We sell video gear from a catalogue to schools, churches and small studios. They keep asking for a camera they can leave in a room and run from a desk, so I want us to make a wireless 4K pan-tilt-zoom camera, about 4,000 a year. It stays indoors, on a shelf or tripod or upside down under a ceiling. Lectures are quiet, so the motors mustn't be heard or shake the picture at full zoom. The presenter has to see when they're live, and the crew has to read the camera's number from beside it, even when it's off.

Keep it within 160 mm wide, 210 deep and 225 high with the lens level and the antennas up, and under 2.5 kg. It should pan at least 300° in all at 70°/s, and tilt from 25° down to straight up at 50°/s. It runs on 12 V, draws 14 W on average and must last 4.5 hours on its own battery. People will grab it. Screwed down, it has to survive a 50 N sideways push on the head or on whatever carries it, and a hand forcing it against the end of its travel with 5 N m in pan or 3 N m in tilt.

The zoom block is settled: 20x, 6.25 to 125 mm, 1/1.8 inch sensor, 54 x 54 x 101 mm over everything, 255 g. The mount is a 1/4-20 thread with the pin hole of ISO 1222. On the back we need HDMI, USB-C, RJ45 with PoE+ (IEEE 802.3at), a 5.5 x 2.1 DC jack, BNC for SDI, 8-pin mini-DIN, 3.5 mm audio and two RP-SMA Wi-Fi antennas. It must also answer an infrared remote. We have our own lathes, mills, sheet-metal machines and printers, and regular suppliers for castings, forgings, mouldings, stampings, extrusions, rubber, springs and circuit boards.

**Design reasoning**

## What full zoom and a grabbing hand ask for

At 125 mm the sensor, about 7.2 mm wide, sees 2 × atan(3.6/125) = 3.3°. A tenth of a degree of play is therefore 3% of the picture, which rules out loose gearing.

- **Energy:** 14 W × 4.5 h = 63 Wh.
- **Push:** 50 N at 174 mm height puts 8.7 N m on the mount, and 11.9 N m at 237 mm, the highest that a corner of the head comes. Applied 45 mm ahead of the pan axis, it also turns the pan with 2.25 N m. The drive should slip under that, not break.
- **Hanging:** the pan bearings must hold the yoke in both directions.

## A base drawn round the battery, a head round the lens

Six 18650 cells give 7.2 V × 9.45 Ah = 68 Wh. Lying flat, the pack is 66 x 111 x 18.8 mm, and its corners come 66 mm from the pan axis. That sets the base's radius of 70.1 mm. The pan motor stands 62 mm from the axis and would break through a round wall, so the rear of the base is square.

The head is 70 wide, 73.8 high and 120 long. Its rear corners swing at 62.3 mm from the tilt axis. The saddle between the arms is dished to 64 mm below that axis; flush with the shoulders it would lie at 60.9 mm, and the head would hit it.

| Choice | Taken | Alternative, sized | Why it loses |
|---|---|---|---|
| Battery | cells lying flat | cells upright: 47 mm taller | 250 mm high, against 225 |
| Head support | two arms, bearings 88 mm apart | one arm, bearings about 10 mm apart | 0.01 mm of play becomes 0.06° instead of 0.007° |
| Drive | toothed belts | spur gears: 0.1 mm backlash at 35.7 mm radius | 0.16°, or 5% of the picture |
| Reduction | 7:1 and 4:1 | motor straight on the axis | one 1.8° step is over half the picture |
| Leads to the yoke | twisting in a hollow spindle | slip ring | 300° needs no endless turn, and 4K video would cross sliding contacts |

## Pan joint

An aluminium spindle with an 18 mm bore turns in two 6805 bearings, with a snap ring between their outer rings. A wave washer over a circlip preloads them with 40 N. The yoke and head weigh about 10 N, so the joint stays seated upside down.

At its highest, the 50 N push gives 50 × (237 − 52) = 9.3 N m at the bearings. Over 8.5 mm between centres that is 1,090 N each, or about 1,115 N on the upper one with the push itself, against a static rating above 2 kN.

A lug under the turntable meets a post on the chassis 2° past each limit. There 5 N m is 95 N at 52.5 mm radius, or about 23 MPa at the root of the cast post, which yields near 160 MPa.

## Tilt joint

The space outside the left arm is about 15 mm deep and the motor is 28 mm long, so the motor lies inside the arm, low under the saddle. Its pinion, belt and pulley run outside the arm.

The left 6801 bearing locates the head, and a wave washer draws the right one up. Torque passes from the pulley through two flats into a steel trunnion, then through a 2 mm dowel into the lens cradle. At 3 N m:

- the dowel sees 291 N, or 93 MPa in shear, where soft pin steel breaks at about 240
- the pulley's glass-filled hub sees about 40 MPa on the flats
- the stop lug sees 174 N over 35 mm², or 5 MPa in shear, against about 50 for moist PA6-GF30

## What the motors must give

Both are NEMA 14 steppers, 0.12 N m at 1 A, run at 0.5 A. Masses and balance are estimates.

| | Pan, 16:112 teeth | Tilt, 16:64 teeth |
|---|---|---|
| Reach full speed in 0.1 s | ½ × 1.05 kg × 0.06² × 14 = 0.03 N m | 0.01 N m |
| Imbalance, 0.54 kg at 5 mm | none | 0.03 N m |
| Available at 0.5 A | 0.42, rated 0.35 N m | 0.24, rated 0.20 N m |
| Motor speed | 93 rpm at 80°/s | 40 rpm at 60°/s |

Each motor floats between eight rubber rings, squeezed from 1.5 to 1.25 mm by shoulder screws. With 0.4 mm of air round shoulders and pilot, no metal path carries its hum into the casting. Slots give 1 mm either way for belt tension, though the tilt motor can use only about 0.7 mm downward before it meets the spindle's flange, and 0.5 mm upward before it meets the saddle.

## Pieces at 4,000 a year

This volume pays for moulds and casting dies. Sheet parts stay on the laser or turret press, without stamping dies.

| Pieces | Material | Process and what it asks |
|---|---|---|
| Base shell, battery cradle, air duct | PC-ABS V0 | moulded; drafted walls, flame-rated round the cells |
| Covers, saddle, display frame, head shells, rear cap | PC-ABS | moulded; seams lean for draft |
| Front window, tally ring, bezel | PC, the window's V0 | moulded; window and bezel gated in hidden pockets |
| Tray, chassis, turntable, arms | aluminium A380 | die-cast, 2.5 mm walls (tray 2); bearing seats and arm seats machined |
| Spindle; trunnions; tripod insert | 6061; 11SMnPb30; brass C360 | turned |
| Pan pulley; tilt pulley | black acetal; PA6-GF30 | moulded |
| Lens cradle; rear panel; heat spreader | DC01; DC01; 5052 | laser-cut; cradle and spreader bent |
| Badges; heat sink | 5052; 6063 | punched from black-painted sheet with adhesive film on its back; extruded and sawn |
| Motor rings; battery pads; number insert | rubber; foam; silicone | die-cut; die-cut; pressed |
| Six boards | FR4 | etched and reflowed |

Bought in: zoom block, motors, pinions, belts, bearings, battery, fan, PoE converter, radio, displays, antennas, sockets, fasteners and the safety wire.

## Air, signals and leads

The 5 W processor sits under a heat sink and a 30 mm fan. Air enters through the tray's slots and the panel's left slots; a duct sends it out on the right.

Red and green lamps light a diffusing ring round the lens. An e-paper label on the right arm keeps its text without power. The smoked front window passes infrared to the receivers. It also closes an opening in the shell round battery and boards, where ordinary PC would leave the flame rating in doubt, so it is moulded in a grade that is V0 at the window's 1.2 mm.

The yoke's leads twist over 83 mm between two clips, about 2° per mm at the end of travel. The lens lead enters the head through the hollow right trunnion. Every lead to the main board plugs in from below, before the tray goes on.

## Building and opening it

1. Build the head on its cradle, slide the arms on from the sides, then fit tilt pulley, saddle, tilt motor and belt, turntable and covers.
2. Fit bearings, spindle, pan motor and belt to the chassis, and screw it into the base shell.
3. Feed the leads down the spindle and fasten the yoke from below.
4. Add battery, main board and rear panel; plug in the leads; close with the tray, then fit the antennas. The crew sticks on the badges.

A hole under the front foot reaches the cover screws, one after another as the yoke pans. Changing the battery means removing the tray, rear panel and main board, the price of lying it flat.

## Check against the brief

| Target | Verdict |
|---|---|
| 160 x 210 x 225 mm | met: 140.2 x 187 x 203.2, lens level, antennas upright; a corner of the head reaches 237 mm while tilting up |
| Under 2.5 kg | met: 2.19 kg |
| Pan 300°, 70°/s | met: 340°, 80°/s |
| Tilt −25° to +90°, 50°/s | met: −30° to +90°, 60°/s |
| 12 V, 14 W average | supply met; draw to be tested |
| 4.5 h | to be tested: 68 Wh / 14 W = 4.9 h before losses; if these take over 7%, the draw must fall or the pack grow |
| 50 N push | pan bearings hold by calculation; tilt bearings, arms, covers, standoffs and mount to be tested |
| 5 and 3 N m at the stops | stops hold by calculation; the pulley's hub flats, the standoffs under the chassis and the mount to be tested |
| Quiet, steady picture | to be tested, with microstepping and with the fan at its 8,500 rpm; a fan that is heard must run slower |
| Upside down | pan joint holds: 40 N preload against 10 N; one screw alone mustn't carry it over people, so a 2 mm steel safety wire from the box ties a slotted tab of the tray to the ceiling, with at most 100 mm of slack; wire and tab are to be drop-tested |
| Zoom block, thread, pin hole, ports, antennas | met: the head takes the block's 54 x 54 x 101 mm and 255 g; the 1/4-20 thread is 7 mm deep, with a 5.2 mm pin hole 14 mm away; the panel has all seven ports and both RP-SMA sockets |
| Wireless 4K | Wi-Fi 6 radio and 4K processor provided; the picture at the desk is to be tested |
| Infrared remote | window provided for receivers on the front board; reception to be tested |
| Live light | ring provided; its brightness to be tested |
| Number readable from beside, when off | met: the label alone would serve only the right, with the lens forward, so a black badge on each side of the base, which doesn't pan, shows the number in white figures at least 20 mm high. At 5 m that is 20/5000 rad, or 14 minutes of arc, against the 5 that normal sight needs. The crew sticks the badges on, upright for shelf or ceiling, and renumbering means changing both. A 6 upside down reads 9, so camera 6 or 9 needs that change too when it moves between shelf and ceiling |
| 4,000 a year | moulds and dies keep up: at about a shot a minute, 4,000 take 67 hours; machining and assembly times must still be worked out |

Trade-offs I accept, and points still open:

- There is no brake or encoder. A hard push slips the motor, and the camera must find home again.
- The motors give up reserve torque to stay cool, though before friction pan needs only 0.03 N m and tilt 0.01 + 0.03 = 0.04 N m. At 0.9 A a rubber-mounted motor may reach 85 to 100 °C, an estimate to be tested. The pan motor stands about 3 mm from the battery, so the drivers' sense resistors cap both motors at 0.5 A, whatever the firmware asks: 0.5²/0.9² = 31% of the heat, but a peak of 0.42 N m instead of 0.75 in pan, and 0.24 instead of 0.43 in tilt. In a 25 °C room that still means a motor at 44 to 48 °C, and lithium-ion cells usually mustn't be charged above 45 °C, so the pack's temperature is to be tested too. The boards' heat comes on top, so the charger must pause at that limit, read from the pack's thermistor.
- The pan pulley's vane passes a motor ring by only 0.3 mm with the motor at the inner end of its slots. The squeezed ring can bulge by as much, so this stays open: ring or vane must become narrower before release.
- The turntable runs in an open gap, so dust can enter.
- The boards' circuits must be checked against data sheets before boards are ordered.

From the first delivery the box holds the safety wire and two badges of each number from 1 to 9. The model that follows shows one pair of badges stuck on, and leaves out the wire. Please let no camera hang over people until wire and tab have passed their drop test.

design.py (build123d, millimetres) builds the pieces and their assembly, and ends with product, the parts list, where each made piece names the folder of its shop programs. Its other words: bodies: what moves as one, the first standing still; joins: how the copies of a body hold; joints: a tree, each at 0 in the pose drawn; holds_by: the pair that keeps a setting, or hand, or load; couples: gears, screws, belts and cables; cables: drawn only; order: each copy with the way it comes from, and how far; show: about six seconds of the product at work; in_place: wound, tied or threaded where it sits; yearly: how many are made in a year; spec: the ratings, loads, sizes and flows of such a product; drives: what moves each axis; tools: tool points with their payload; tolerances: datums, sizes and fits that matter, by piece. Part 1 of 4:

FILE: design.py
"""Wireless 4K pan-tilt-zoom camera. The lens looks along -x; the pan axis is z; the tilt drive is in the left (-y) arm."""

import functools
import math

from build123d import *


# Base shell
BASE_R, FLANK, REAR = 70.1, 59.7, 81  # round front, half width of the square rear, rear face
SKIRT_Z, DECK_Z, BASE_WALL, BASE_LEAN = 11.2, 66, 2.4, 0.65  # BASE_LEAN: draft over the wall's height
DECK_CHAMFER, SKIRT_CHAMFER = (0.9, 1.6), (0.4, 0.9)  # run, rise
COLLAR_ROOT_R, COLLAR_R, COLLAR_BORE_R, COLLAR_Z, COLLAR_CHAMFER = 65.4, 63.8, 61.5, 75.6, 1
WINDOW_Z, WINDOW_HALF, WINDOW_CORNER, WINDOW_T = (14.6, 43.2), (54.9, 54), 11.5, 1.2
WINDOW_PLAY, GATE_SUNK, WINDOW_LIP, WINDOW_GATE, BEZEL_GATE = 0.15, 0.5, 0.6, 6, 4  # window and bezel are gated in a pocket behind a lip
SIGHT = (64, 20, 29)  # opening behind the window: width, height, middle
BADGE, BADGE_T, BADGE_CORNER, BADGE_AT = 30.4, 0.5, 0.8, (58.9, 58.95, 38.2)
BAR = (9, 3)  # the badge's figure is punched in bars of this length and width
BARS = {"a": (0, 11, 0), "b": (7, 5.5, 90), "c": (7, -5.5, 90), "d": (0, -11, 0), "e": (-7, -5.5, 90), "f": (-7, 5.5, 90), "g": (0, 0, 0)}  # place from the badge's middle, and turn
FIGURES = {1: "bc", 2: "abdeg", 3: "abcdg", 4: "bcfg", 5: "acdfg", 6: "acdefg", 7: "abc", 8: "abcdefg", 9: "abcdfg"}
SHELL_SCREWS = [(-52.8, 37), (-52.8, -37), (8, 64), (8, -64), (71.5, 53.2), (71.5, -53.2)]
PANEL_X, PANEL_T, PANEL_HALF, PANEL_Z = 79, 1, 52.5, (11.3, 63)
PANEL_SCREW_Y, PANEL_SCREW_Z, LUG = 46.5, (16, 56.5), 6
AIR_SLOT, AIR_SLOT_PITCH, AIR_SLOTS, AIR_SLOTS_AT = (17, 2.6), 4.3, 4, (42, 29.5)  # in the panel

# Tray
FOOT_D, TRAY_Z, TRAY_WALL, TRAY_RIM_Z = 14, 4, 2, 13
TRAY_INSET = (11.1, 3.4, 2.9)  # from the shell's outline: foot, top of the slope, rim
FEET = [(13.6, 39.6), (13.6, -39.6), (-47, 0), (62, 0)]
VENT_W, VENT_INSET, VENT_FLOOR = 1.6, (5.4, 12.6), 5.2
VENT_START, VENT_ANGLE, VENTS_ROUND = 63, 3.6, 66
VENT_X, VENT_PITCH, VENTS_FLANK = 35.4, 3.9, 11
TAB_Y, TAB_W, TAB_END, TAB_T, TAB_SLOT = 33, 18, 91.8, 2.6, (85.5, 6, 11)
TRIPOD_THREAD, TRIPOD_PITCH, TRIPOD_DEEP, TRIPOD_DRILL = 6.35, 1.27, 7, (5.1, 9)  # ISO 1222, 1/4-20 UNC, blind
TRIPOD_D, TRIPOD_KNURL, TRIPOD_L, TRIPOD_FLANGE = 9.5, 9.56, 8.8, (12, 1.2)
TRIPOD_PAD, TRIPOD_Z, VIDEO_PIN = 48, 0.4, (-14, 5.2, 5)  # the pad ends just above the soles; ISO 1222 pin hole: place, diameter, depth
TRAY_POSTS, POST_D, WELL_D = [(67.5, -10), (-55, 0)], 3.5, 9.8  # under the main board
STANDOFFS, STANDOFF_L = [(-45, 24), (-45, -24), (71.2, 38.5), (71.2, -38.5)], 35

# Belts and motors
BELT_PITCH, BELT_W, BELT_BACK, BELT_LAND = 2, 6, 0.38, 0.254  # GT2
BELT_TOOTH = [(0.2, 0.7), (0.46, 0.47), (0.62, 0)]  # half a tooth: along the belt, depth
GROOVE = (1.3, 1.12, 0.75, 0.5)  # mouth, floor, depth, corner
PINION_TEETH, PAN_TEETH, TILT_TEETH, PAN_BELT_TEETH, TILT_BELT_TEETH = 16, 112, 64, 134, 125
PULLEY_FACE, PULLEY_FLANGE, PULLEY_GAP, PULLEY_WEB = 7, 1, 1, 2
MOTOR_SIDE, MOTOR_L, MOTOR_PITCH, MOTOR_PILOT, MOTOR_TAP = 35, 28, 26, 22, 5.5  # NEMA 14
SHAFT_D, SHAFT_FLAT, SHAFT_L, TENSION = 5, 4.5, 13.5, 1
MOTOR_SHOULDER, MOTOR_SCREW_HEAD, MOTOR_SCREW_THREAD, MOTOR_AIR = (4, 5), (7, 1.8), 4.5, 0.4  # DIN 923 M3 x 5; air round shoulders and pilot, so that only rubber touches the casting
DAMPER = (4, 8, 1.5)  # rubber ring: bore, outside, free thickness
CAST_WALL, CAST_DRAFT, CAST_FILLET, MOULD_DRAFT = 2.5, 2, 0.8, 1
TRAY_GATE_X, CHASSIS_GATE_X, TURNTABLE_GATE_X = -66.6, -66.3, 56.6

# Pan joint
CHASSIS_Z, CHASSIS_INSET, CHASSIS_REAR, CHASSIS_NOTCH = 50.5, 3.3, 77, [(67.8, 24), (64.5, 17)]
PAN_BEARING = (25, 37, 7, 28.8)  # 6805: bore, outside, width, over the inner ring
SEAT_GRIP = 0.01  # the outer rings' seats are M7
HOUSING_R, HOUSING_Z, SNAP_RING, SNAP_GROOVE_W = 21, (44, 59.5), (38.4, 1.5), 1.6
SPINDLE_Z, SPINDLE_BORE, SPINDLE_JOURNAL, SPINDLE_SHOULDER, FLANGE_D, FLANGE_Z = 40.3, 18, 24.99, 28.2, 62, (60, 64.5)
CIRCLIP, WAVE = (23.9, 1.2, 1.3), (0.8, 0.4)  # DIN 471: groove, ring, groove's width; wave washer: height, strip
FLANGE_PCR, YOKE_SCREW_ANGLES, PULLEY_SCREW_ANGLES = 27, (25, 155, 205, 335), (60, 120, 240, 300)
PAN_MOTOR_ANGLE, PAN_HOME_ANGLE, PAN_FLANGE_R = -37, 110, 36.5
PAN_RANGE, PAN_HOME_AT, PAN_STOP_R, STOP_OVER = 170, 20, 52.5, 2
HOME_BOARD, HOME_BOARD_OUT, HOME_PITCH, HOME_HIGH, HOME_OUT, HOME_PLUG_Y = (24, 14), 1, 18, 5, 7.1, 2.2
VANE, VANE_OVER = 3.3, 5  # width; degrees past the end of the range
PAN_VANE, PAN_HOME_OUT = 2.4, 6.3  # the pan's vane passes the motor's inner screw and its ring wherever the motor stands in its slots

# Yoke
TILT_Z, TILT_RANGE = 166.3, (-30, 90)
YOKE_R, YOKE_WAIST, YOKE_LEAN, YOKE_WALL, YOKE_SEAM = 60.3, 78.8, 0.75, 2.2, 0.05
YOKE_SKIRT = [(59.5, 69), (59.7, 77.1)]
RIDGE = 1.25  # depth of the chamfer round the arms and shoulders
CREST = [  # a quarter of the yoke's edge: bearing and height on the drum, width of the chamfer, and the point where the slope ends inside
    (0, 88.2, 2.9, (45.2, 0, 105.4)),
    (12, 88.1, 2.9, (44.2, 9.4, 105.4)),
    (23, 88, 2.8, (41.7, 17.4, 105.4)),
    (31, 88.9, 2.6, (39.3, 22.3, 105.5)),
    (38, 91.2, 2.3, (36.4, 27, 106.5)),
    (46, 96.6, 2, (32.9, 31.9, 109.5)),
    (53.3, 104.1, 1.9, (29.9, 35.5, 114.3)),
    (57.1, 110.5, 1.9, (28.6, 36.9, 119)),
    (58.4, 118, 1.9, (28.1, 37.3, 125)),
    (58.8, 131, 1.9, (27.8, 37.4, 136)),
    (59.3, 148, 1.9, (27.5, 37.6, 151)),
    (59.8, 164, 1.9, (27.2, 37.7, 165)),
    (60.4, 171.5, 1.8, (26.8, 37.8, 172)),
    (62.5, 177.5, 1.7, (25.4, 37.9, 178.3)),
    (66.7, 183, 1.6, (21.9, 37.9, 184.2)),
    (72.2, 187, 1.5, (17, 38, 188.6)),
    (81, 189.6, 1.4, (8.7, 38, 191.6)),
    (90, 190, 1.4, (0, 38, 192)),
]
GAP_HALF, GAP_LEAN, GAP_CORNER, SHOULDER_Z = 37.1, 0.6, 16, 105.4  # between the arms
SADDLE_R, SADDLE_WALL, SADDLE_HALF, SADDLE_TOP, SADDLE_CORNER = 43, 1.6, 23, 189, 19
SADDLE_TAB = (1.3, 5, 99.8)  # thickness, width, lower end
DISH_Z, DISH_CORNER = 102.3, 17  # in the middle of the saddle, between the arms
DISH = [(16, DISH_Z, 36.6), (33.3, DISH_Z, 32.6), (40.2, 106.2, 31.6)]  # distance from the middle, floor, half width
TOWER_Z, COVER_SCREW, SADDLE_SCREW_X = 90, (44.8, 14.6), 34
SADDLE_PILOT_TOP = DISH_Z - 1.2  # where the screws' holes in the saddle end
COVER_HOOK, COVER_POST, COVER_PLAY = (14.6, 184.5), (2.2, 8, 125), 0.2  # hook: width, lower end; post: section, height
LABEL_Z, LABEL_PAD, LABEL_BEZEL, LABEL_Y = 134.3, (41, 71.6, 8), (33.6, 63.6, 2.5), (61.1, 62.4)
LABEL_WINDOW, LABEL_ROOM, EPAPER = (24.6, 49, 2.7), (30.4, 60.4), (29, 59, 1)  # the window lies 2.7 above the middle
LABEL_TAB = (12, 22.8)  # length, distance from the middle

# Tilt joint
TURNTABLE_R, TURNTABLE_RIM_Z, FENCE_X = 57, 69.6, 21
ARM_Y, ARM_HALF, ARM_TOP_R, ARM_FOOT_Z, ARM_FOOT_T, ARM_SCREW = 40, 21, 21.5, 70, 6, (24, 44.5)
ARM_SEAT_D, SEAT_STOCK, DOWEL = 8.6, 0.3, (2, 5)
ARM_DOWEL, ARM_DOWEL_AT, ARM_DOWEL_HOLE, ARM_TOE = (2, 8), (29.4, 42.7), 2.02, 5.4  # one in each arm, on opposite corners of the turntable
TILT_BEARING, BEARING_LIP = (12, 21, 5, 14.9), 1.5  # 6801: bore, outside, width, over the inner ring
TILT_FLANGE_R, TILT_LUG_R, TILT_LUG_W, TILT_LUG_ARC, TILT_HOME = 21.7, 17.2, 3.6, 24, -15
TRUNNION_FLANGE, TRUNNION_PCR, TRUNNION_SHOULDER, TRUNNION_BORE, TRUNNION_PILOT = (27, 2.5), 10.3, 14.5, 8, 1.8
TRUNNION_JOURNAL, TRUNNION_END, TRUNNION_FLATS, TRUNNION_TAP = 11.99, 11.8, 7, (4, 9, 12)
HUB_GRIP, IDLE_GAP, IDLE_CIRCLIP, IDLE_WAVE = 0.06, 0.8, (11.5, 1, 1.1), (1, 0.15)  # DIN 471: groove, ring, groove's width; wave washer: height, strip

# Head, about the tilt axis
HEAD_W = 70
HEAD_H, HEAD_CORNER, HEAD_TAPER, HEAD_WALL, SEAM_DRAFT = 73.8, 21, 0.8, 2, 0.6
HEAD_X, LIP, LIP_L = (-57.2, 45.2), (1.5, 2.8), 1.8  # seams; lips under ring and cap
RING_X, RING_CHAMFER, BEZEL_X, BEZEL_T = (-61.5, -59.5), 2.8, -62.3, 1.5
LENS_MOUTH = (50, 44, -58.4)  # bezel's funnel
CAP_X, CAP_CHAMFER, PAD_X, PAD, PAD_CORNER = (49.8, 51.9), 1.7, (54.2, 57.5), (45.2, 43.6), 7
CAP_SLOT, CAP_SLOT_PITCH, CAP_SLOT_X = (9.1, 1), 11, 55.8
INSERT, INSERT_T, NAIL_NOTCH = (32, 4), 1.5, (9, 2, 0.7)  # notch: width, depth, height of the room under its lip
BLOCK, BLOCK_X, BLOCK_FLANGE, BARREL = (44, 54), (-53.9, 38), (52, 53, 4.5), (46, -58)  # zoom block
RING_SCREW, CAP_SCREW, SPREADER_SCREW = (22, 22.5), (11, 11), (14, 22.5)
CRADLE_T, CRADLE_Y, CRADLE_X, CRADLE_TOP_R, CRADLE_BEND = 2, 28, (-22, 32), 15, 2
CRADLE_BENT, CRADLE_GROUND_Z = CRADLE_Y + SEAT_STOCK, -15.5  # half width as bent; the cheeks are ground to CRADLE_Y above that height
BLOCK_SCREWS = [(x, y) for x in (-15, 25) for y in (-12, 12)]
SPREADER_X, SPREADER_T, SPREADER_W, SPREADER_Z, SPREADER_WING = 42.6, 2, 38, (-28.5, 32), 30

# Electrics
PCB, MAIN_Z, MAIN_INSET, MAIN_REAR, MAIN_NOTCH = 1.6, 11.4, 7.1, 78.6, (72.3, 42.8)
MAIN_WINDOW, FRONT_BAY, REAR_BAY = (36.5, -2.5, 8, 23), (-40, 38, 10), (71.5, 30, 5)  # ways for the leads. Window: middle and size; bays: end, middle, width
PACK, PACK_X, PACK_Z, HOLDER_WALL, HOLDER_HALF, HOLDER_H, HOLDER_RIB_X = (66, 111, 18.8), -3.5, 17.2, 1.6, 48, 14.5, 7
HOLDER_EAR_X, HOLDER_EAR_Y, HOLDER_EAR_Z, PRESS_Y, FOAM, FOAM_CORNER = 39.2, 13, 42, 32, (24, 10, 3), 2
SINK_AT, SINK, SINK_H, SINK_SPACER, FAN_PITCH, FAN_T, CHIP = (49, 36), 30, 13, (2.7, 5, 3), 24, 10, (17, 1.8)
SINK_POST, SINK_BASE, FIN, FIN_PITCH, FINS = 5.5, 2.4, 1.4, 4.1, 4
THERMAL, THERMAL_T, GAP_PAD_T, SQUEEZED = 14, 1.5, 4.5, 0.8
DUCT_WALL, DUCT_ROOF, DUCT_BEND = 1.2, 1.4, (72, 32.4)  # at the bend its left wall turns aft
DRIVER_AT, CHARGER_AT, POE_AT, POE = {"PAN": (6, -35), "TILT": (-16, -35)}, (52, -34), (49.5, -1), (15, 36, 26)
PORT_Y = {"USB": -27, "LAN": -11.3, "DC": 2, "HDMI": 18}
HDMI_FOOT, BUTTON_STROKE, JACK_H, JACK_DEEP = 1.3, 2.5, 15.5, 14.5  # the foot lifts an HDMI plug clear of the tray's tab; a 3.5 mm plug is 14 long
BNC_THREAD, BNC_PITCH, BNC_NUT = 12.7, 0.907, (14, 2)  # 1/2-28 UNEF
PORT_BOARD, PORT_BOARD_X, PORT_BOARD_Z, PORT_STANDOFF = (44, 27.4), 68.4, 47.3, (18, 46)
UPPER = {"SERIAL": (-8, 54.5), "SDI": (8, 54.5), "AUDIO": (-10, 39.5), "BUTTON": (10, 39.5)}
FRONT_BOARD, FRONT_X, FRONT_Z, FRONT_SCREW = (54, 27), -55, 31.5, (17, 41)
RADIO_AT, RADIO = (-9, 42), (30, 22, 2.4)
PLUG, HEAD_PLUG, BATTERY_PLUG, MOTOR_PLUG = (2.9, 5.5), (1.4, 16), (2, 17, 7), (2, 10.5, 7)  # JST SH: thickness, length with its plug; the others: thickness, width, length
PLUG_AT = {  # under the main board: the socket's back, and the bearing on which its lead leaves
    "label": (16, 8, 0), "tilt home": (16, -2, 0), "tilt motor": (16, -12, 0), "pan motor": (16, -24.5, 0), "head": (27, 36, 180), "battery": (38.5, -24, 90),
    "fan": (44, 17, 270), "ports": (63.5, 12.6, 90), "pan home": (-31, 38, 180), "front": (-31, -38, 180)}
COAX_AT = {"SDI": (67, 29.5), "left antenna": (-4.6, 26), "right antenna": (1.6, 26)}
PORT_PLUG, PORT_COAX, FRONT_PLUG, LABEL_PLUG, TALLY_PLUG_Y, SENSOR_PLUG_Y = (0, 40.5), (18.3, 55), (-9.5, 28), (-7, 117), -28.6, 24.2
BUSH, CLIP_LOOP, CLIP_T, LEAD_CLIP, SADDLE_CLIP_Y = (14.2, 12, 17.5), (-5.5, 2), 1.6, (8, 16, 4.4), 12  # BUSH: sleeve, bore, flange
TALLY_BOARD, SENSOR_BOARD, OLED = (63.4, 66.6, 17.5), (54, 39), (30, 11.5, 1.4)

# Antennas
ANTENNA_Y, ANTENNA_Z, ELBOW_X, ANTENNA_LEAN = 26.5, 36.3, 110.3, (3.7, 16)
BARREL_D, BARREL_END, TONGUE = 12.8, 99.4, (6, 7.6)
BLADE_D, BLADE_W, BLADE_T, BLADE_L, BLADE_SLANT = 12.2, 13.1, 6, (-8.2, 8, 162.3), 11.8

PAN_HEADS = {2: (4, 1.6), 2.2: (4.2, 1.8), 2.5: (5, 2.1), 2.9: (5.5, 2.4), 3: (5.6, 2.4), 4: (8, 3.1)}
LOW = (Align.CENTER, Align.CENTER, Align.MIN)
HIGH = (Align.CENTER, Align.CENTER, Align.MAX)
CUT = Mode.SUBTRACT


def tan(angle):
    return math.tan(math.radians(angle))


def polar(r, angle):
    return r * math.cos(math.radians(angle)), r * math.sin(math.radians(angle))


def corners(x, y):
    return [(-x, -y), (x, -y), (x, y), (-x, y)]


def pitch_radius(teeth):
    return teeth * BELT_PITCH / (2 * math.pi)


def centres(teeth, belt):
    """The distance at which a belt of so many teeth is taut on the pinion and a pulley."""
    r1, r2, c = pitch_radius(PINION_TEETH), pitch_radius(teeth), belt * BELT_PITCH / 3
    for _ in range(8):
        a = math.asin((r2 - r1) / c)
        c -= (2 * c * math.cos(a) + math.pi * (r1 + r2) + 2 * a * (r2 - r1) - belt * BELT_PITCH) / (2 * math.cos(a))
    return c


PAN_CENTRES, TILT_CENTRES = centres(PAN_TEETH, PAN_BELT_TEETH), centres(TILT_TEETH, TILT_BELT_TEETH)
PAN_MOTOR_AT = polar(PAN_CENTRES, PAN_MOTOR_ANGLE)
DAMPER_T = (MOTOR_SHOULDER[1] - CAST_WALL) / 2  # as the screws' shoulders squeeze them, on both sides of the casting
PAN_SEAT, TILT_SEAT, PULLEY_PILOT = PAN_BEARING[1] - SEAT_GRIP, TILT_BEARING[1] - SEAT_GRIP, FLANGE_D + 0.1
# Under the front foot a way leads through tray, main board and chassis; panning brings each cover screw over it
SERVICE_AT, SERVICE_D = (-math.hypot(*COVER_SCREW), 0), 6.5
CHASSIS_TOP, MAIN_TOP = CHASSIS_Z + CAST_WALL, MAIN_Z + PCB
PAN_PULLEY_Z, TURNTABLE_Z = CHASSIS_TOP + PULLEY_GAP, FLANGE_Z[1]
UPPER_BEARING_Z = HOUSING_Z[1] - PAN_BEARING[2]
SNAP_RING_Z = UPPER_BEARING_Z - SNAP_RING[1]
LOWER_BEARING_Z = SNAP_RING_Z - PAN_BEARING[2]
CIRCLIP_Z = LOWER_BEARING_Z - WAVE[0] - CIRCLIP[1]
YOKE_SCREWS = [polar(FLANGE_PCR, a) for a in YOKE_SCREW_ANGLES]
PULLEY_SCREWS = [polar(FLANGE_PCR, a) for a in PULLEY_SCREW_ANGLES]
TRUNNION_SCREWS = [polar(TRUNNION_PCR, a) for a in (90, 210, 330)]
DOWEL_AT = polar(TRUNNION_PCR, 270)
ARM_DOWELS = corners(*ARM_DOWEL_AT)[1::2]
HOLDER_SCREWS = [(PACK_X + x, y) for x, y in corners(HOLDER_EAR_X, HOLDER_EAR_Y)]
PAD_PRESSED = 0.65 * FOAM[2]
END_PAD_Y = PACK[1] / 2 + PAD_PRESSED
TOWERS = [*corners(*COVER_SCREW), (-SADDLE_SCREW_X, 0), (SADDLE_SCREW_X, 0)]
SINK_SCREWS, MOTOR_SCREWS = corners(FAN_PITCH / 2, FAN_PITCH / 2), corners(MOTOR_PITCH / 2, MOTOR_PITCH / 2)
SINK_Z, PEDESTAL_Z = MAIN_TOP + SINK_SPACER[2], MAIN_Z - SQUEEZED * GAP_PAD_T
FAN_Z, GAP_PADS = SINK_Z + SINK_H, [*DRIVER_AT.values(), CHARGER_AT]
DUCT_Z = FAN_Z + FAN_T
TRUNNION_SEAT = ARM_Y + BEARING_LIP - CRADLE_Y  # from the cradle to the bearing
TRUNNION_STEP, IDLE_CLIP_Z = TRUNNION_SEAT + TILT_BEARING[2] - 0.2, TRUNNION_SEAT + TILT_BEARING[2] + IDLE_WAVE[0]
IDLE_GROOVE_Z, IDLE_L = IDLE_CLIP_Z + IDLE_CIRCLIP[1] - IDLE_CIRCLIP[2], IDLE_CLIP_Z + IDLE_CIRCLIP[1] + 1.8
TRUNNION_L = ARM_Y + CAST_WALL + PULLEY_GAP + PULLEY_FLANGE + PULLEY_FACE - CRADLE_Y - 0.2
PAN_HOME = Rot(0, 0, PAN_HOME_ANGLE - 90) * Pos(0, PAN_FLANGE_R + PAN_HOME_OUT, CHASSIS_TOP)
TILT_HOME_AT = Rot(0, 0, 180) * Pos(0, TILT_FLANGE_R + HOME_OUT, CAST_WALL)  # on the arm


# Shapes that many pieces share


def turned(*profile, axis=Axis.Z):
    """A body of revolution from (radius, height) corners."""
    points = [(r, 0, h) if axis == Axis.Z else (h, 0, r) for r, h in profile]
    return Solid.revolve(Face(Wire.make_polygon(points)), 360, axis)


def peg(d, root, tip, draft=MOULD_DRAFT):
    """A drafted boss or core pin along z, d across at its tip."""
    return turned((0, root), (d / 2 + abs(tip - root) * tan(draft), root), (d / 2, tip), (0, tip))


def oblong(w, h, r, plane):
    with BuildSketch(plane) as outline:
        RectangleRounded(w, h, r) if r else Rectangle(w, h)
    return outline.sketch


def blend(*sections):
    """Straight walls from each section to the next."""
    return Solid.make_loft([s.face().outer_wire() for s in sections], ruled=True)


def block(w, h, r, root, tip, draft=MOULD_DRAFT, plane=Plane.XY):
    """A drafted rib, lug or core, w by h at its tip."""
    grow = abs(tip - root) * tan(draft)
    return blend(oblong(w + 2 * grow, h + 2 * grow, r and r + grow, plane.offset(root)), oblong(w, h, r, plane.offset(tip)))


def slot_core(length, w, angle, root, tip, draft=CAST_DRAFT):
    """A drafted core for a slot whose ends lie length apart."""
    with BuildSketch(Plane.XY.offset(tip)) as small:
        SlotCenterToCenter(length, w, rotation=angle)
    with BuildSketch(Plane.XY.offset(root)) as large:
        SlotCenterToCenter(length, w + 2 * abs(tip - root) * tan(draft), rotation=angle)
    return blend(large.sketch, small.sketch)


def gate_flat(x):
    """Takes a casting's round edge back to a flat, where its gate is trimmed."""
    return Solid.make_box(10, 40, 200, Plane((x if x > 0 else x - 10, -20, 0)))


def footed(boss, root):
    """A casting's boss or rib with a fillet round its root, which lies at that height."""
    box = boss.bounding_box()
    plate = Solid.make_box(box.size.X + 6, box.size.Y + 6, 1, Plane((box.min.X - 3, box.min.Y - 3, root - (box.center().Z > root))))
    joined = boss + plate
    return joined.fillet(CAST_FILLET, [edge for face in joined.faces() for wire in face.inner_wires() for edge in wire.edges()]) - plate


def cast_boss(d, root, tip, draft=CAST_DRAFT):
    return footed(peg(d, root, tip, draft), root)


def cast_rib(w, h, root, tip, draft=CAST_DRAFT):
    return footed(block(w, h, 0.8, root, tip, draft), root)


def hole_cores(holes):
    return [Solid.make_cylinder(d / 2, depth, Plane(at, z_dir=along)) for at, along, d, depth in holes]


def base_form(*levels):
    """The base's round front and square rear through levels of (height, inset, rear face)."""
    with BuildPart() as form:
        add(turned((0, levels[0][0]), *[(BASE_R - inset, z) for z, inset, _ in levels], (0, levels[-1][0])))
        add(blend(*[oblong(rear, 2 * (FLANK - inset), 0, Plane((rear / 2, 0, z))) for z, inset, rear in levels]))
    return form.part


def base_level(z, inset=0):
    inset += BASE_LEAN * (z - SKIRT_Z) / (DECK_Z - SKIRT_Z)
    return z, inset, REAR - inset


def toothed(teeth, z, angle):
    """A pulley's section, with a groove at that angle."""
    mouth, floor, depth, corner = GROOVE
    with BuildSketch() as groove:
        Polygon((0.3, mouth / 2), (-depth, floor / 2), (-depth, -floor / 2), (0.3, -mouth / 2), align=None)
        fillet(groove.vertices().sort_by(Axis.X)[:2], corner)
    with BuildSketch(Plane.XY.offset(z)) as section:
        Circle(pitch_radius(teeth) - BELT_LAND)
        with PolarLocations(pitch_radius(teeth) - BELT_LAND, teeth, angle):
            add(groove.sketch, mode=CUT)
    return section.sketch


# Base


def window_form(play, outside):
    """What the front window fills; play narrows its outline."""
    (low, high), (wide, narrow) = WINDOW_Z, WINDOW_HALF
    with BuildPart() as form:
        with BuildSketch(Plane.YZ) as outline:
            Polygon((play - wide, low + play), (wide - play, low + play), (narrow - play, high - play), (play - narrow, high - play), align=None)
            fillet(outline.vertices().group_by(Axis.Y)[-1], WINDOW_CORNER)
            fillet(outline.vertices().group_by(Axis.Y)[0], 0.6)
        extrude(amount=-BASE_R - outside - 1)
        add(base_form(base_level(SKIRT_Z, -outside), base_level(DECK_Z, -outside)), mode=Mode.INTERSECT)
        add(base_form(base_level(SKIRT_Z, WINDOW_T), base_level(DECK_Z, WINDOW_T)), mode=CUT)
    return form.part


def sight_core():
    return Pos(0, 0, SIGHT[2]) * block(SIGHT[0], SIGHT[1], 3, -BASE_R - 5, -55, plane=Plane.YZ)


def badge_core(side, reach=2):
    x, y, z = BADGE_AT
    return block(BADGE + 0.5, BADGE + 0.5, 1, reach, 0, plane=Plane((x, side * y, z), (1, 0, 0), (0, side, 0)))


def panel_core():
    return Pos(REAR, 0) * block(10, 2 * PANEL_HALF + 0.4, 0, SKIRT_Z - 1, PANEL_Z[1] + 0.2, 0.6)


def base_room():
    """The shell's inside; the rear wall is thinner, and lies in line with the panel."""
    levels = [base_level(SKIRT_Z - 1, BASE_WALL - 0.1), base_level(DECK_Z - BASE_WALL, BASE_WALL + 0.25)]
    return base_form(*[(z, inset, rear + 0.5) for z, inset, rear in levels])


def make_base_shell():
    run, rise = DECK_CHAMFER
    ceiling = DECK_Z - BASE_WALL
    with BuildPart() as shell:
        add(base_form(base_level(SKIRT_Z, SKIRT_CHAMFER[0]), base_level(SKIRT_Z + SKIRT_CHAMFER[1]), base_level(DECK_Z - rise), (DECK_Z, BASE_LEAN + run, REAR - BASE_LEAN - 0.1)))
        add(turned((0, DECK_Z), (COLLAR_ROOT_R, DECK_Z), (COLLAR_R, COLLAR_Z - COLLAR_CHAMFER), (COLLAR_R - COLLAR_CHAMFER, COLLAR_Z), (0, COLLAR_Z)))
        add(base_room(), mode=CUT)
        add(peg(2 * COLLAR_BORE_R, ceiling - 1, COLLAR_Z, 2), mode=CUT)
        with Locations(*SHELL_SCREWS):  # bosses for the chassis
            add(peg(4.7, ceiling + 0.5, CHASSIS_TOP, 0.6))
        for x, y in SHELL_SCREWS:  # ties from the bosses to the wall
            with Locations(Pos(x, y) * Rot(0, 0, math.degrees(math.atan2(y, x)) if x < FLANK else math.copysign(90, y)) * Pos(2.5, 0)):
                add(block(2.8, 1.3, 0, ceiling + 0.3, CHASSIS_TOP + 0.5, 0.6))
        with Locations(*SHELL_SCREWS):
            add(peg(1.65, CHASSIS_TOP, ceiling, 0.5), mode=CUT)
        add(window_form(0, 2), mode=CUT)
        add([sight_core(), badge_core(1), badge_core(-1), panel_core()], mode=CUT)
    return shell.part


def make_front_window():
    with BuildPart() as window:
        add(window_form(WINDOW_PLAY, 0))
        with Locations((WINDOW_LIP - BASE_R, 0, WINDOW_Z[0] + WINDOW_PLAY)):  # the gate's pocket
            Box(2 * WINDOW_T, WINDOW_GATE + 2, 2 * GATE_SUNK, align=(Align.MIN, Align.CENTER, Align.CENTER), mode=CUT)
    return window.part


def make_badge(number=2):
    """The camera's number: the white shell shows through its bars."""
    with BuildPart() as badge:
        with BuildSketch():
            RectangleRounded(BADGE, BADGE, BADGE_CORNER)
            for bar in FIGURES[number]:
                x, y, turn = BARS[bar]
                with Locations((x, y)):
                    Rectangle(*BAR, rotation=turn, mode=CUT)
        extrude(amount=BADGE_T)
    return badge.part


def tray_outside():
    foot, slope, rim = TRAY_INSET
    with BuildPart() as outside:
        add(base_form((TRAY_Z, foot, PANEL_X - 1.3), (SKIRT_Z - 0.8, slope, PANEL_X - 0.2), (SKIRT_Z, rim, PANEL_X - 0.1)))
        add(peg(TRIPOD_PAD, TRAY_Z, TRIPOD_Z, 12))  # a tripod's plate or a shelf draws up against this pad
    return outside.part


def lug_form(root, tip):
    """A lug behind the rear panel, with an upright seat."""
    grow = abs(tip - root) * tan(CAST_DRAFT)
    return blend(*[oblong(LUG - 1 + g, LUG + 2 * g, 0, Plane((PANEL_X - (LUG - 1 + g) / 2, 0, z))) for z, g in ((root, grow), (tip, 0))])


@functools.cache
def tray_casting():
    foot, _, rim = TRAY_INSET
    floor, (outer, inner) = TRAY_Z + TRAY_WALL, VENT_INSET
    blade = block(inner - outer, VENT_W, 0, SKIRT_Z - 0.3, VENT_FLOOR, CAST_DRAFT)
    middle, dish, (pin_x, pin_d, pin_deep) = (inner + outer) / 2, TRIPOD_Z + TRAY_WALL, VIDEO_PIN
    with BuildPart() as tray:
        add(tray_outside())
        add(base_form((SKIRT_Z, rim, PANEL_X - 0.1), (TRAY_RIM_Z, rim + 0.1, PANEL_X - 0.2)))
        add(base_form((floor, foot + 1.6, PANEL_X - 4.4), (floor + 0.7, foot + 0.5, PANEL_X - 3.3), (SKIRT_Z - 0.4, outer - 0.4, PANEL_X - 2.6), (TRAY_RIM_Z + 1, outer - 0.6, PANEL_X - 2.4)), mode=CUT)
        with Locations((PANEL_X, 0)):  # the main board's ports pass over the rear wall
            add(block(10, 2 * PANEL_SCREW_Y, 0, TRAY_RIM_Z + 1, SKIRT_Z, CAST_DRAFT), mode=CUT)
        for side in (-1, 1):  # slotted tabs
            with Locations(((TAB_END + PANEL_X - 2) / 2, side * TAB_Y)):
                add(block(TAB_END - PANEL_X + 2, TAB_W, 1.8, SKIRT_Z, SKIRT_Z - TAB_T, CAST_DRAFT))
            with Locations((TAB_SLOT[0], side * TAB_Y)):
                add(block(*TAB_SLOT[1:], 2, SKIRT_Z - TAB_T, SKIRT_Z, CAST_DRAFT), mode=CUT)
        with Locations(*STANDOFFS):  # screw wells
            add(cast_boss(WELL_D, floor, MAIN_Z))
            add(peg(6.4, TRAY_Z, MAIN_Z - 3, 3), mode=CUT)
            add(peg(3.4, MAIN_Z - 3, MAIN_Z, 3), mode=CUT)
        with Locations(*TRAY_POSTS):
            add(cast_boss(POST_D, floor, MAIN_Z))
        with Locations(*GAP_PADS, RADIO_AT):  # pedestals that take the heat of drivers, charger and radio
            add(cast_rib(THERMAL, THERMAL, floor, PEDESTAL_Z))
        with Locations(SERVICE_AT):
            add(peg(SERVICE_D, floor, TRAY_Z, 3), mode=CUT)
        hollow = peg(TRIPOD_PAD - 2 * TRAY_WALL, floor, dish, 10)
        add(hollow.fillet(CAST_FILLET, hollow.faces().sort_by(Axis.Z)[0].edges()), mode=CUT)
        for angle in (0, 60, 120):  # ribs from the tripod boss to the pad's rim
            with Locations(Rot(0, 0, angle)):
                add(cast_rib(TRIPOD_PAD - 2.2, 1.8, dish, floor - 0.2, 3))
        add(cast_boss(15, dish, TRIPOD_Z + TRIPOD_L))
        with Locations((pin_x, 0)):  # the plate's pin keeps the base from turning on its screw
            add(cast_boss(pin_d + 3.6, dish, TRIPOD_Z + pin_deep + TRAY_WALL))
            add(peg(pin_d, TRIPOD_Z, TRIPOD_Z + pin_deep, CAST_DRAFT), mode=CUT)
        add([peg(TRIPOD_D - 1.4, TRIPOD_Z + TRIPOD_L, TRIPOD_Z, 3), gate_flat(TRAY_GATE_X)], mode=CUT)
        with PolarLocations(BASE_R - middle, VENTS_ROUND, VENT_START, VENT_ANGLE * VENTS_ROUND):
            add(blade, mode=CUT)
        with Locations(*[Pos(VENT_X + k * VENT_PITCH, side * (FLANK - middle)) * Rot(0, 0, 90) for k in range(VENTS_FLANK) for side in (-1, 1)]):
            add(blade, mode=CUT)
        for y in (-PANEL_SCREW_Y, PANEL_SCREW_Y):  # lugs for the panel, on their supports
            add(Pos(0, y) * lug_form(SKIRT_Z, PANEL_SCREW_Z[0] + 3.5))
            add(Pos(PANEL_X - 3.6, y) * block(3.4, LUG + 0.7, 0, TRAY_Z + 0.5, SKIRT_Z, CAST_DRAFT) & tray_outside())
    return tray.part


def tray_holes():
    """Tapped holes: mouth, direction, thread, depth."""
    return [((PANEL_X, side * PANEL_SCREW_Y, PANEL_SCREW_Z[0]), (-1, 0, 0), 3, LUG - 0.7) for side in (-1, 1)]


def make_tray():
    with BuildPart() as tray:
        add(tray_casting())
        Cylinder(TRIPOD_D / 2, SKIRT_Z, align=LOW, mode=CUT)
        add(hole_cores(tray_holes()), mode=CUT)
    return tray.part


def make_tripod_insert():
    (flange, thick), d = TRIPOD_FLANGE, TRIPOD_KNURL
    with BuildPart() as insert:  # 1/4-20 UNC, knurled; blind, so that a long screw bottoms in the brass
        add(turned((0, 0), (d / 2 - 0.4, 0), (d / 2, 0.4), (d / 2, TRIPOD_L), (flange / 2, TRIPOD_L), (flange / 2, TRIPOD_L + thick), (0, TRIPOD_L + thick)))
        Cylinder(TRIPOD_THREAD / 2, TRIPOD_DEEP, align=LOW, mode=CUT)
        Cylinder(TRIPOD_DRILL[0] / 2, TRIPOD_DRILL[1], align=LOW, mode=CUT)
    return insert.part


PORT_STANDOFFS = [(side * PORT_STANDOFF[0], PORT_STANDOFF[1]) for side in (-1, 1)]


def panel_outline():
    """The rear panel in the flat: x is the product's y, and y its height."""
    low, high = PANEL_Z
    with BuildSketch() as flat:
        with Locations((0, (low + high) / 2)):
            RectangleRounded(2 * PANEL_HALF, high - low, 1)
        for name, w, h, up in (("HDMI", 15.9, 6.7, 2.9 + HDMI_FOOT), ("USB", 9.9, 4.2, 1.65), ("LAN", 16.9, 14.3, 6.7)):  # HDMI type A, USB-C, RJ45
            with Locations((PORT_Y[name], MAIN_TOP + up)):
                RectangleRounded(w, h, 1.6 if name == "USB" else 0.5, mode=CUT)
        with Locations((PORT_Y["DC"], MAIN_TOP + 6.5)):
            Circle(4, mode=CUT)
        for name, d in (("AUDIO", 6.5), ("SERIAL", 10.8), ("SDI", BNC_THREAD + 0.2), ("BUTTON", 6.5)):
            with Locations(UPPER[name]):
                Circle(d / 2, mode=CUT)
        with Locations(*[(side * ANTENNA_Y, ANTENNA_Z) for side in (-1, 1)]):  # RP-SMA, with a flat
            Circle(6.5 / 2, mode=CUT)
        with Locations(*[(side * ANTENNA_Y, ANTENNA_Z + 3.3) for side in (-1, 1)]):
            Rectangle(5, 1)
        with Locations(*[(side * PANEL_SCREW_Y, z) for side in (-1, 1) for z in PANEL_SCREW_Z], *PORT_STANDOFFS):
            Circle(3.4 / 2, mode=CUT)
        with Locations(*[(side * AIR_SLOTS_AT[0], AIR_SLOTS_AT[1]) for side in (-1, 1)]):  # air comes in on the left, and leaves the duct on the right
            with GridLocations(AIR_SLOT_PITCH, 0, AIR_SLOTS, 1):
                SlotOverall(*AIR_SLOT, rotation=90, mode=CUT)
    return flat.sketch


def make_rear_panel():
    with BuildPart() as panel:
        extrude(panel_outline(), amount=PANEL_T)
    return panel.part


# Pan joint


def motor_cores(angle, z):
    """Slots in which a motor slides to tension its belt."""
    with BuildPart() as cores:
        add(slot_core(2 * TENSION, MOTOR_PILOT + 2 * MOTOR_AIR, angle, z + CAST_WALL + 0.1, z))
        with GridLocations(MOTOR_PITCH, MOTOR_PITCH, 2, 2):
            add(slot_core(2 * TENSION, MOTOR_SHOULDER[0] + 2 * MOTOR_AIR, angle, z + CAST_WALL + 0.1, z, 3))
    return cores.part


def home_posts():
    with BuildPart() as posts:
        with GridLocations(HOME_PITCH, 0, 2, 1):
            add(cast_boss(5, 0, HOME_HIGH))
    return posts.part


def home_core():
    return Pos(0, -2.4) * block(7, 8.4, 1, 0.1, -CAST_WALL, 3)


def stop_form(root, tip):
    """The pan stop's lug and its post: together they fill the arc that the joint doesn't use."""
    wide = 2 * (PAN_STOP_R - 2) * tan((180 - PAN_RANGE - STOP_OVER) / 2)
    return block(3.6, wide - 0.2, 0.8, root, tip, CAST_DRAFT)


def chassis_holes():
    down = (0, 0, -1)
    return [
        *[((x, y, CHASSIS_TOP + 3), down, 3, CHASSIS_TOP + 3 - MAIN_TOP - STANDOFF_L) for x, y in STANDOFFS],
        *[((x, y, CHASSIS_TOP), down, 3, CHASSIS_TOP - HOLDER_EAR_Z) for x, y in HOLDER_SCREWS],
        *[(tuple((PAN_HOME * Pos(side * HOME_PITCH / 2, 0, HOME_HIGH)).position), down, 2, HOME_HIGH + CAST_WALL) for side in (-1, 1)],
        *[((PANEL_X, side * PANEL_SCREW_Y, PANEL_SCREW_Z[1]), (-1, 0, 0), 3, LUG - 0.7) for side in (-1, 1)],
        *[((FRONT_X, side * FRONT_SCREW[0], FRONT_SCREW[1]), (1, 0, 0), 3, LUG - 0.7) for side in (-1, 1)],
    ]


@functools.cache
def chassis_casting():
    low, high = HOUSING_Z
    cored = PAN_BEARING[1] / 2 - 0.7
    with BuildPart() as chassis:
        add(base_form((CHASSIS_Z, CHASSIS_INSET, CHASSIS_REAR), (CHASSIS_TOP, CHASSIS_INSET + 0.15, CHASSIS_REAR - 0.15)))
        for x, half in CHASSIS_NOTCH:  # room for the port board and its pins
            with Locations((x + 10, 0)):
                add(block(20, 2 * half, 2, CHASSIS_TOP, CHASSIS_Z, 3), mode=CUT)
        for angle, r in ((PAN_HOME_ANGLE + 4, 57), (65, 50), (245, 50), (287, 50), (180, 45.5)):  # windows for air, leads and the driver
            with Locations(Rot(0, 0, angle) * Pos(r, 0)):
                add(block(11, 19, 4, CHASSIS_TOP, CHASSIS_Z, 3), mode=CUT)
        add([cast_boss(2 * HOUSING_R, CHASSIS_TOP, high), cast_boss(2 * HOUSING_R, CHASSIS_Z, low)])
        add(cast_rib(2, 116, CHASSIS_Z, low + 1.5))
        with Locations((PACK_X, PRESS_Y), (PACK_X, -PRESS_Y)):  # pairs of blades that press the battery's pads
            with GridLocations(0, FOAM[1] - 3.4, 1, 2):
                add(cast_rib(FOAM[0] - 1, 2.4, CHASSIS_Z, PACK_Z + PACK[2] + PAD_PRESSED, 1.5))
        with Locations(*STANDOFFS):
            add([cast_boss(6.6, CHASSIS_TOP, CHASSIS_TOP + 3, 3), cast_boss(6.6, CHASSIS_Z, MAIN_TOP + STANDOFF_L, 3)])
        with Locations(*HOLDER_SCREWS):
            add(cast_boss(6, CHASSIS_Z, HOLDER_EAR_Z))
        for side in (-1, 1):
            with Locations((0, side * PANEL_SCREW_Y)):
                add(lug_form(CHASSIS_Z, PANEL_SCREW_Z[1] + 3.5))
            with Locations(Pos(FRONT_X + PANEL_X, side * FRONT_SCREW[0]) * Rot(0, 0, 180)):
                add(lug_form(CHASSIS_Z, FRONT_SCREW[1] - 3.5))
        with Locations((PAN_STOP_R, 0)):
            add(footed(stop_form(CHASSIS_TOP, TURNTABLE_Z - 0.6), CHASSIS_TOP))
        with Locations(PAN_HOME):
            add(home_posts())
            add(home_core(), mode=CUT)
        with Locations(PAN_MOTOR_AT):
            add(motor_cores(PAN_MOTOR_ANGLE, CHASSIS_Z), mode=CUT)
        with Locations(*YOKE_SCREWS):  # a driver reaches the yoke's screws through these
            add(peg(7.4, CHASSIS_TOP, CHASSIS_Z, 3), mode=CUT)
        with Locations(*SHELL_SCREWS):
            add(peg(2.5, CHASSIS_TOP, CHASSIS_Z, 3), mode=CUT)
        add(turned((0, low), (cored + 0.25, low), (cored, CHASSIS_Z), (cored + 0.3, high), (0, high)), mode=CUT)
        add(gate_flat(CHASSIS_GATE_X), mode=CUT)
    return chassis.part


def make_chassis():
    (low, high), seat = HOUSING_Z, PAN_SEAT / 2
    with BuildPart() as chassis:
        add(chassis_casting())
        add(turned((0, low), (seat, low), (seat, high - 0.4), (seat + 0.4, high), (0, high)), mode=CUT)
        with Locations((0, 0, SNAP_RING_Z)):
            Cylinder(SNAP_RING[0] / 2, SNAP_GROOVE_W, align=LOW, mode=CUT)
        add(hole_cores(chassis_holes()), mode=CUT)
    return chassis.part


def make_spindle():
    bore, journal, shoulder, rim = SPINDLE_BORE / 2, SPINDLE_JOURNAL / 2, SPINDLE_SHOULDER / 2, FLANGE_D / 2
    (low, high), groove = FLANGE_Z, CIRCLIP[0] / 2
    with BuildPart() as spindle:
        add(turned((bore + 1, SPINDLE_Z), (journal - 0.5, SPINDLE_Z), (journal, SPINDLE_Z + 0.5), (journal, CIRCLIP_Z), (groove, CIRCLIP_Z), (groove, CIRCLIP_Z + CIRCLIP[2]),
                   (journal, CIRCLIP_Z + CIRCLIP[2]), (journal, HOUSING_Z[1]), (shoulder, HOUSING_Z[1]), (shoulder, low), (rim - 0.4, low), (rim, low + 0.4), (rim, high),
                   (bore + 0.4, high), (bore, high - 0.4), (bore, SPINDLE_Z + 1)))
        with Locations(*[(x, y, high) for x, y in YOKE_SCREWS]):
            Hole(3.4 / 2)
        with Locations(*[(x, y, high) for x, y in [*PULLEY_SCREWS, (0, FLANGE_PCR)]]):  # four M3, and a hole for the turntable's pip
            Hole(3 / 2)
    return spindle.part


def vane(flange, width, home, sweep):
    """A pulley's flange with its vane, which cuts the switch's beam from home to the end of the travel: the switch tells on which side of home the axis stands."""
    with BuildSketch() as outline:
        with BuildLine():
            arc = CenterArc((0, 0), flange + width, home, -sweep - VANE_OVER)
            Polyline(arc @ 1, (0, 0), arc @ 0)
        make_face()
        Circle(flange)
    return outline.sketch

def make_pan_pulley(stock=0):
    """stock: what the moulding leaves in the pilot."""
    seat, top, pilot = FLANGE_Z[0] - PAN_PULLEY_Z, PULLEY_FLANGE + PULLEY_FACE, PULLEY_PILOT / 2
    with BuildPart() as pulley:
        extrude(vane(PAN_FLANGE_R, PAN_VANE, PAN_HOME_ANGLE - PAN_HOME_AT, PAN_RANGE - PAN_HOME_AT), amount=PULLEY_FLANGE)
        extrude(toothed(PAN_TEETH, PULLEY_FLANGE, PAN_MOTOR_ANGLE), amount=PULLEY_FACE)
        add(turned((0, 0), (pilot + 1.4, 0), (pilot + 1.2, seat - PULLEY_WEB), (HOUSING_R + 1, seat - PULLEY_WEB), (HOUSING_R + 1, seat), (pilot - stock, seat),
                   (pilot - stock, top - 0.5 - stock), (pilot + 0.5, top), (0, top)), mode=CUT)
        with Locations(*[(x, y, top) for x, y in PULLEY_SCREWS]):
            Hole(3.4 / 2)
        with Locations(*[(x, y, top) for x, y in YOKE_SCREWS]):
            Hole(6.4 / 2)
    return pulley.part


def make_motor_damper():
    """A self-adhesive rubber ring. Each motor floats between eight of them, four on its face and four under its screws' heads."""
    return make_ring(*DAMPER)


HOLDER_X, HOLDER_TOP, HOLDER_FINGER = PACK[0] / 2 + 0.3 + HOLDER_WALL / 2, HOLDER_EAR_Z - PACK_Z, 9  # the middle of its walls, at the floor
HOLDER_REACH = BASE_R - BASE_WALL - 1.3  # its ribs end 0.6 short of the shell
HOLDER_SIDES = [(0, 2 * HOLDER_HALF, HOLDER_H), *[(y, HOLDER_FINGER, HOLDER_TOP) for y in (-HOLDER_EAR_Y, HOLDER_EAR_Y)]]  # wall and fingers: middle, width, height


def leaning(side, y, wide, high, thick=HOLDER_WALL):
    """A wall of the battery cradle, which leans outward from its inner face."""
    inner, lean = HOLDER_X - HOLDER_WALL / 2, high * tan(MOULD_DRAFT)
    return blend(*[oblong(thick, wide - 2 * out, 0, Plane((side * (inner + thick / 2 + out), y, z))) for z, out in ((0, 0), (high, lean))])


def make_battery_cradle():
    """About the middle of the pack's underside. Its floor shields the cells from the main board, and its walls carry the floor."""
    ends = -PACK[1] / 2 - HOLDER_WALL / 2, END_PAD_Y + HOLDER_WALL / 2
    with BuildPart() as cradle:
        with BuildSketch():
            Rectangle(2 * HOLDER_X + HOLDER_WALL, 2 * HOLDER_HALF)
            with Locations((-PACK_X, 0)):
                Rectangle(28, 2 * ends[1] + HOLDER_WALL)
                Rectangle(2 * HOLDER_RIB_X + 3, 2 * HOLDER_REACH)
        extrude(amount=-HOLDER_WALL)
        add([leaning(side, *sizes) for side in (-1, 1) for sizes in HOLDER_SIDES])
        for side, y in corners(1, HOLDER_EAR_Y):  # an ear on each finger
            lean = HOLDER_TOP * tan(MOULD_DRAFT)
            with Locations((side * (HOLDER_X - HOLDER_WALL / 2 + lean + 5), y, HOLDER_TOP)):
                Box(10, HOLDER_FINGER - 2 * lean, 2, align=HIGH)
            with Locations((side * HOLDER_EAR_X, y, HOLDER_TOP)):
                Hole(3.4 / 2, 2)
        for y in ends:  # stops; a pad on the right one presses the pack against the left one, and in a knock their ribs bear on the shell
            add(blend(*[oblong(wide, HOLDER_WALL - thin, 0, Plane((-PACK_X, y, z))) for z, wide, thin in ((0, 28, 0), (HOLDER_H, 27.4, 0.3))]))
            reach = math.copysign(HOLDER_REACH - 0.2, y)
            with Locations(*[(x - PACK_X, (y + reach) / 2) for x in (-HOLDER_RIB_X, HOLDER_RIB_X)]):
                add(block(1.1, abs(reach - y), 0, 0, HOLDER_H - 0.5, 0.6))
    return cradle.part


def make_battery_pad():
    with BuildPart() as pad:
        extrude(oblong(*FOAM[:2], FOAM_CORNER, Plane.XY), amount=FOAM[2])
    return pad.part


def sink_profile():
    """The heat sink's extruded section: a base that lies on the processor's pad, with fins between two posts for the screws."""
    with BuildSketch(Plane.YZ) as section:
        with Locations((0, SINK_BASE / 2)):
            Rectangle(SINK, SINK_BASE)
        with Locations((0, SINK_H / 2)):
            with GridLocations(SINK - SINK_POST, 0, 2, 1):
                Rectangle(SINK_POST, SINK_H)
            with GridLocations(FIN_PITCH, 0, FINS, 1):
                Rectangle(FIN, SINK_H)
    return section.sketch


def make_heat_sink():
    with BuildPart() as sink:
        extrude(sink_profile(), amount=SINK / 2, both=True)
        with Locations(*[(x, y, SINK_H) for x, y in SINK_SCREWS]):
            Hole(2.5 / 2)
    return sink.part


DUCT_SIDE, DUCT_END, DUCT_EAVE = SINK / 2 + DUCT_WALL / 2 + 0.3, PANEL_X - SINK_AT[0] - 0.2, DUCT_WALL / 2 + 0.3


def make_air_duct():
    """About the fan's axis, under its roof. It shuts the heat sink's front end and leads the warm air out through the panel, so the fan draws fresh air through the base."""
    side, end, eave, rim, drop = DUCT_SIDE, DUCT_END, DUCT_EAVE, DUCT_SIDE + DUCT_EAVE, MAIN_TOP + 0.3 - DUCT_Z
    start, bend = Vector(side, SINK_POST / 2 - SINK / 2), Vector(DUCT_BEND) - Vector(SINK_AT)
    walls = [((-side, eave - side), (-side, side)), ((-side, side), (end - eave, side)), (start, bend), (bend, (end - eave, bend.Y))]
    with BuildPart() as duct:
        with BuildSketch():
            Polygon((-rim, -rim), (rim, -rim), (rim, start.Y - eave / 2), (bend.X + eave / 2, bend.Y - eave), (end, bend.Y - eave), (end, rim), (-rim, rim), align=None)
        extrude(amount=DUCT_ROOF)
        for a, b in walls:
            run = Vector(b) - Vector(a)
            with Locations(Pos(Vector(a) + run / 2) * Rot(0, 0, math.degrees(math.atan2(run.Y, run.X)))):
                add(block(run.length + DUCT_WALL - 0.02, DUCT_WALL, DUCT_WALL / 2 - 0.05, 0, drop, 0.5))
        for d, holes in ((SINK - 2.4, [(0, 0)]), (2.9, SINK_SCREWS), (7.2, [Vector(STANDOFFS[2]) - Vector(SINK_AT)])):
            with Locations(*[Pos(Vector(at)) * Pos(0, 0, DUCT_ROOF) for at in holes]):
                Hole(d / 2, DUCT_ROOF)
    return duct.part


# Yoke


def yoke_radius(z):
    return YOKE_R - (z - YOKE_WAIST) * tan(YOKE_LEAN)


def drum(wall=0):
    """The turntable's outer face, carried up the arms."""
    top, low = TILT_Z + 35, YOKE_SKIRT[0][1]
    skirt = [(yoke_radius(low - 1) - wall, low - 1)] if wall else [*YOKE_SKIRT, (YOKE_R, YOKE_WAIST)]
    return turned((0, skirt[0][1]), *skirt, (yoke_radius(top) - wall, top), (0, top))


@functools.cache
def crown(wall=0):
    """All that lies under the chamfer and the slope that run round shoulders and arms; with wall, under their inner face."""
    quarter = [(Vector(*polar(yoke_radius(z), a), z), wide, Vector(inner)) for a, z, wide, inner in CREST]
    flip = lambda rows, x, y: [(Vector(x * p.X, y * p.Y, p.Z), wide, Vector(x * q.X, y * q.Y, q.Z)) for p, wide, q in rows]
    rows = flip(quarter[:0:-1], 1, -1) + quarter[:-1] + flip(quarter[:0:-1], -1, 1) + flip(quarter[:-1], -1, -1)
    steps = [0]
    for k, row in enumerate(rows):
        steps.append(steps[-1] + (rows[(k + 1) % len(rows)][0] - row[0]).length)
    loop = lambda points: Edge.make_spline(points, periodic=True, parameters=steps)
    edge, curves = loop([row[0] for row in rows]), []
    for (point, wide, inner), step in zip(rows, steps):
        along = edge.tangent_at(point)
        outward = Vector(point.X, point.Y, 0).normalized()
        ridge = point + outward.cross(along) * wide - outward * RIDGE
        slope = (inner - ridge).normalized()
        under = along.cross(slope).normalized() * -wall
        turn = 360 * step / steps[-1] - 90
        rim = [ridge + under - slope * 4] if wall else [point + (point - ridge) * 0.8, ridge]
        curves.append([Vector(*polar(YOKE_R + 25, turn), DECK_Z - 10), *rim, inner + under + slope * 5, Vector(*polar(2, turn), TILT_Z - 30)])
    loops = [loop(list(points)) for points in zip(*curves)]
    bands = [Face.make_surface_from_curves(a, b) for a, b in zip(loops, loops[1:])]
    return Solid(Shell([Face(Wire([loops[0]])), *bands, Face(Wire([loops[-1]]))])).fix()


def gap(floor, wall=0):
    """The room between the arms; with wall, that much wider."""
    top = TILT_Z + 45
    half = lambda z: GAP_HALF + wall + (z - SHOULDER_Z) * tan(GAP_LEAN)
    with BuildPart() as room:
        with BuildSketch(Plane.YZ) as section:
            Polygon((-half(floor), floor), (half(floor), floor), (half(top), top), (-half(top), top), align=None)
            fillet(section.vertices().group_by(Axis.Y)[0], GAP_CORNER + wall)
        extrude(amount=BASE_R + 40, both=True)
    return room.part


def dish(wall=0):
    """The hollow that the head's corners swing through; it runs out inside the saddle's rim. With wall, its hidden face."""
    high, sections = 3 * DISH_CORNER, []
    for x, floor, half in [*[(-x, floor, half) for x, floor, half in DISH[::-1]], *DISH]:
        place = Plane((x + math.copysign(wall * tan(15), x), 0, floor + high / 2), (0, 1, 0), (1, 0, 0))
        sections.append(oblong(2 * (half + wall), high + 2 * wall, DISH_CORNER + wall, place))
    return blend(*sections)


def saddle_back():
    """All that lies above the saddle's hidden face."""
    return gap(SHOULDER_Z - SADDLE_WALL, SADDLE_WALL) + dish(SADDLE_WALL)


def saddle_form(play=0):
    """The opening in the covers that the saddle fills."""
    low, wide = DISH_Z - 6, SADDLE_HALF - play
    with BuildPart() as form:
        with BuildSketch(Plane.XZ) as outline:
            Polygon((-wide - 1, low), (wide + 1, low), (wide - 0.1, SADDLE_TOP - play), (0.1 - wide, SADDLE_TOP - play), align=None)
            fillet(outline.vertices().group_by(Axis.Y)[-1], SADDLE_CORNER)
        extrude(amount=ARM_Y + 0.6, both=True)
        with BuildSketch(Plane.XY.offset(low)):
            Circle(SADDLE_R - play + 0.1)
        extrude(amount=30, taper=0.7)
        Box(2 * BASE_R, 2 * (ARM_Y + 0.5), 2 * TILT_Z + 100, mode=Mode.INTERSECT)
    return form.part


def past_seam(side):
    """What lies beyond a cover's seam at the rear (1) or front (-1). The two seams lean opposite ways, so they have draft and still close."""
    return Pos(side * BASE_R, YOKE_SEAM, TOWER_Z) * Rot(-side * SEAM_DRAFT, 0, 0) * Box(2 * BASE_R, 2 * BASE_R, 2 * TILT_Z, align=(Align.CENTER, Align.MAX, Align.CENTER), mode=Mode.PRIVATE)


def cover_hook():
    """A tongue that reaches down in the saddle's notch, behind the arm's top: it holds the cover against a pull, as the arm's posts do against a push."""
    (wide, low), back = COVER_HOOK, ARM_Y - COVER_PLAY
    face = lambda z: GAP_HALF + (z - SHOULDER_Z) * tan(GAP_LEAN)
    return blend(*[oblong(wide + 2 * more, back - face(z) - lead, 0, Plane((0, (back + face(z) - lead) / 2, z))) for z, more, lead in ((low, 0, 0.3), (SADDLE_TOP, 0.1, 0))])


@functools.cache
def half_cover():
    """The right half of the yoke's skin."""
    with BuildPart() as room:
        add(drum(YOKE_WALL))
        add(crown(YOKE_WALL), mode=Mode.INTERSECT)
        add(gap(DISH_Z - 0.8, YOKE_WALL - 0.3), mode=CUT)
        with Locations(*corners(*COVER_SCREW)[2:]):  # bosses
            add(peg(6, SHOULDER_Z, TOWER_Z, 0.6), mode=CUT)
    with BuildPart() as cover:
        add(drum())
        add(crown(), mode=Mode.INTERSECT)
        add(gap(SHOULDER_Z), mode=CUT)
        add(room.part, mode=CUT)
        add(saddle_form(), mode=CUT)
        add(cover_hook())
        add([past_seam(1), past_seam(-1)], mode=CUT)
        with Locations(*corners(*COVER_SCREW)[2:]):
            add(peg(2.3, TOWER_Z, TOWER_Z + 9, 0.5), mode=CUT)
    return cover.part


def make_left_cover():
    return half_cover()  # it stands turned half round


LABEL_PLANE = Plane((0, 0, LABEL_Z), (-1, 0, 0), (0, 1, 0))


def label_core(reach=YOKE_R + 3):
    """The opening behind the display; it flares to lead the frame's tabs in."""
    return block(LABEL_ROOM[0] + 0.3, LABEL_ROOM[1] - 2, 1, reach, YOKE_R - 8, 15, LABEL_PLANE)


def make_right_cover():
    with BuildPart() as cover:
        add(half_cover())
        add(label_core(), mode=CUT)
    return cover.part
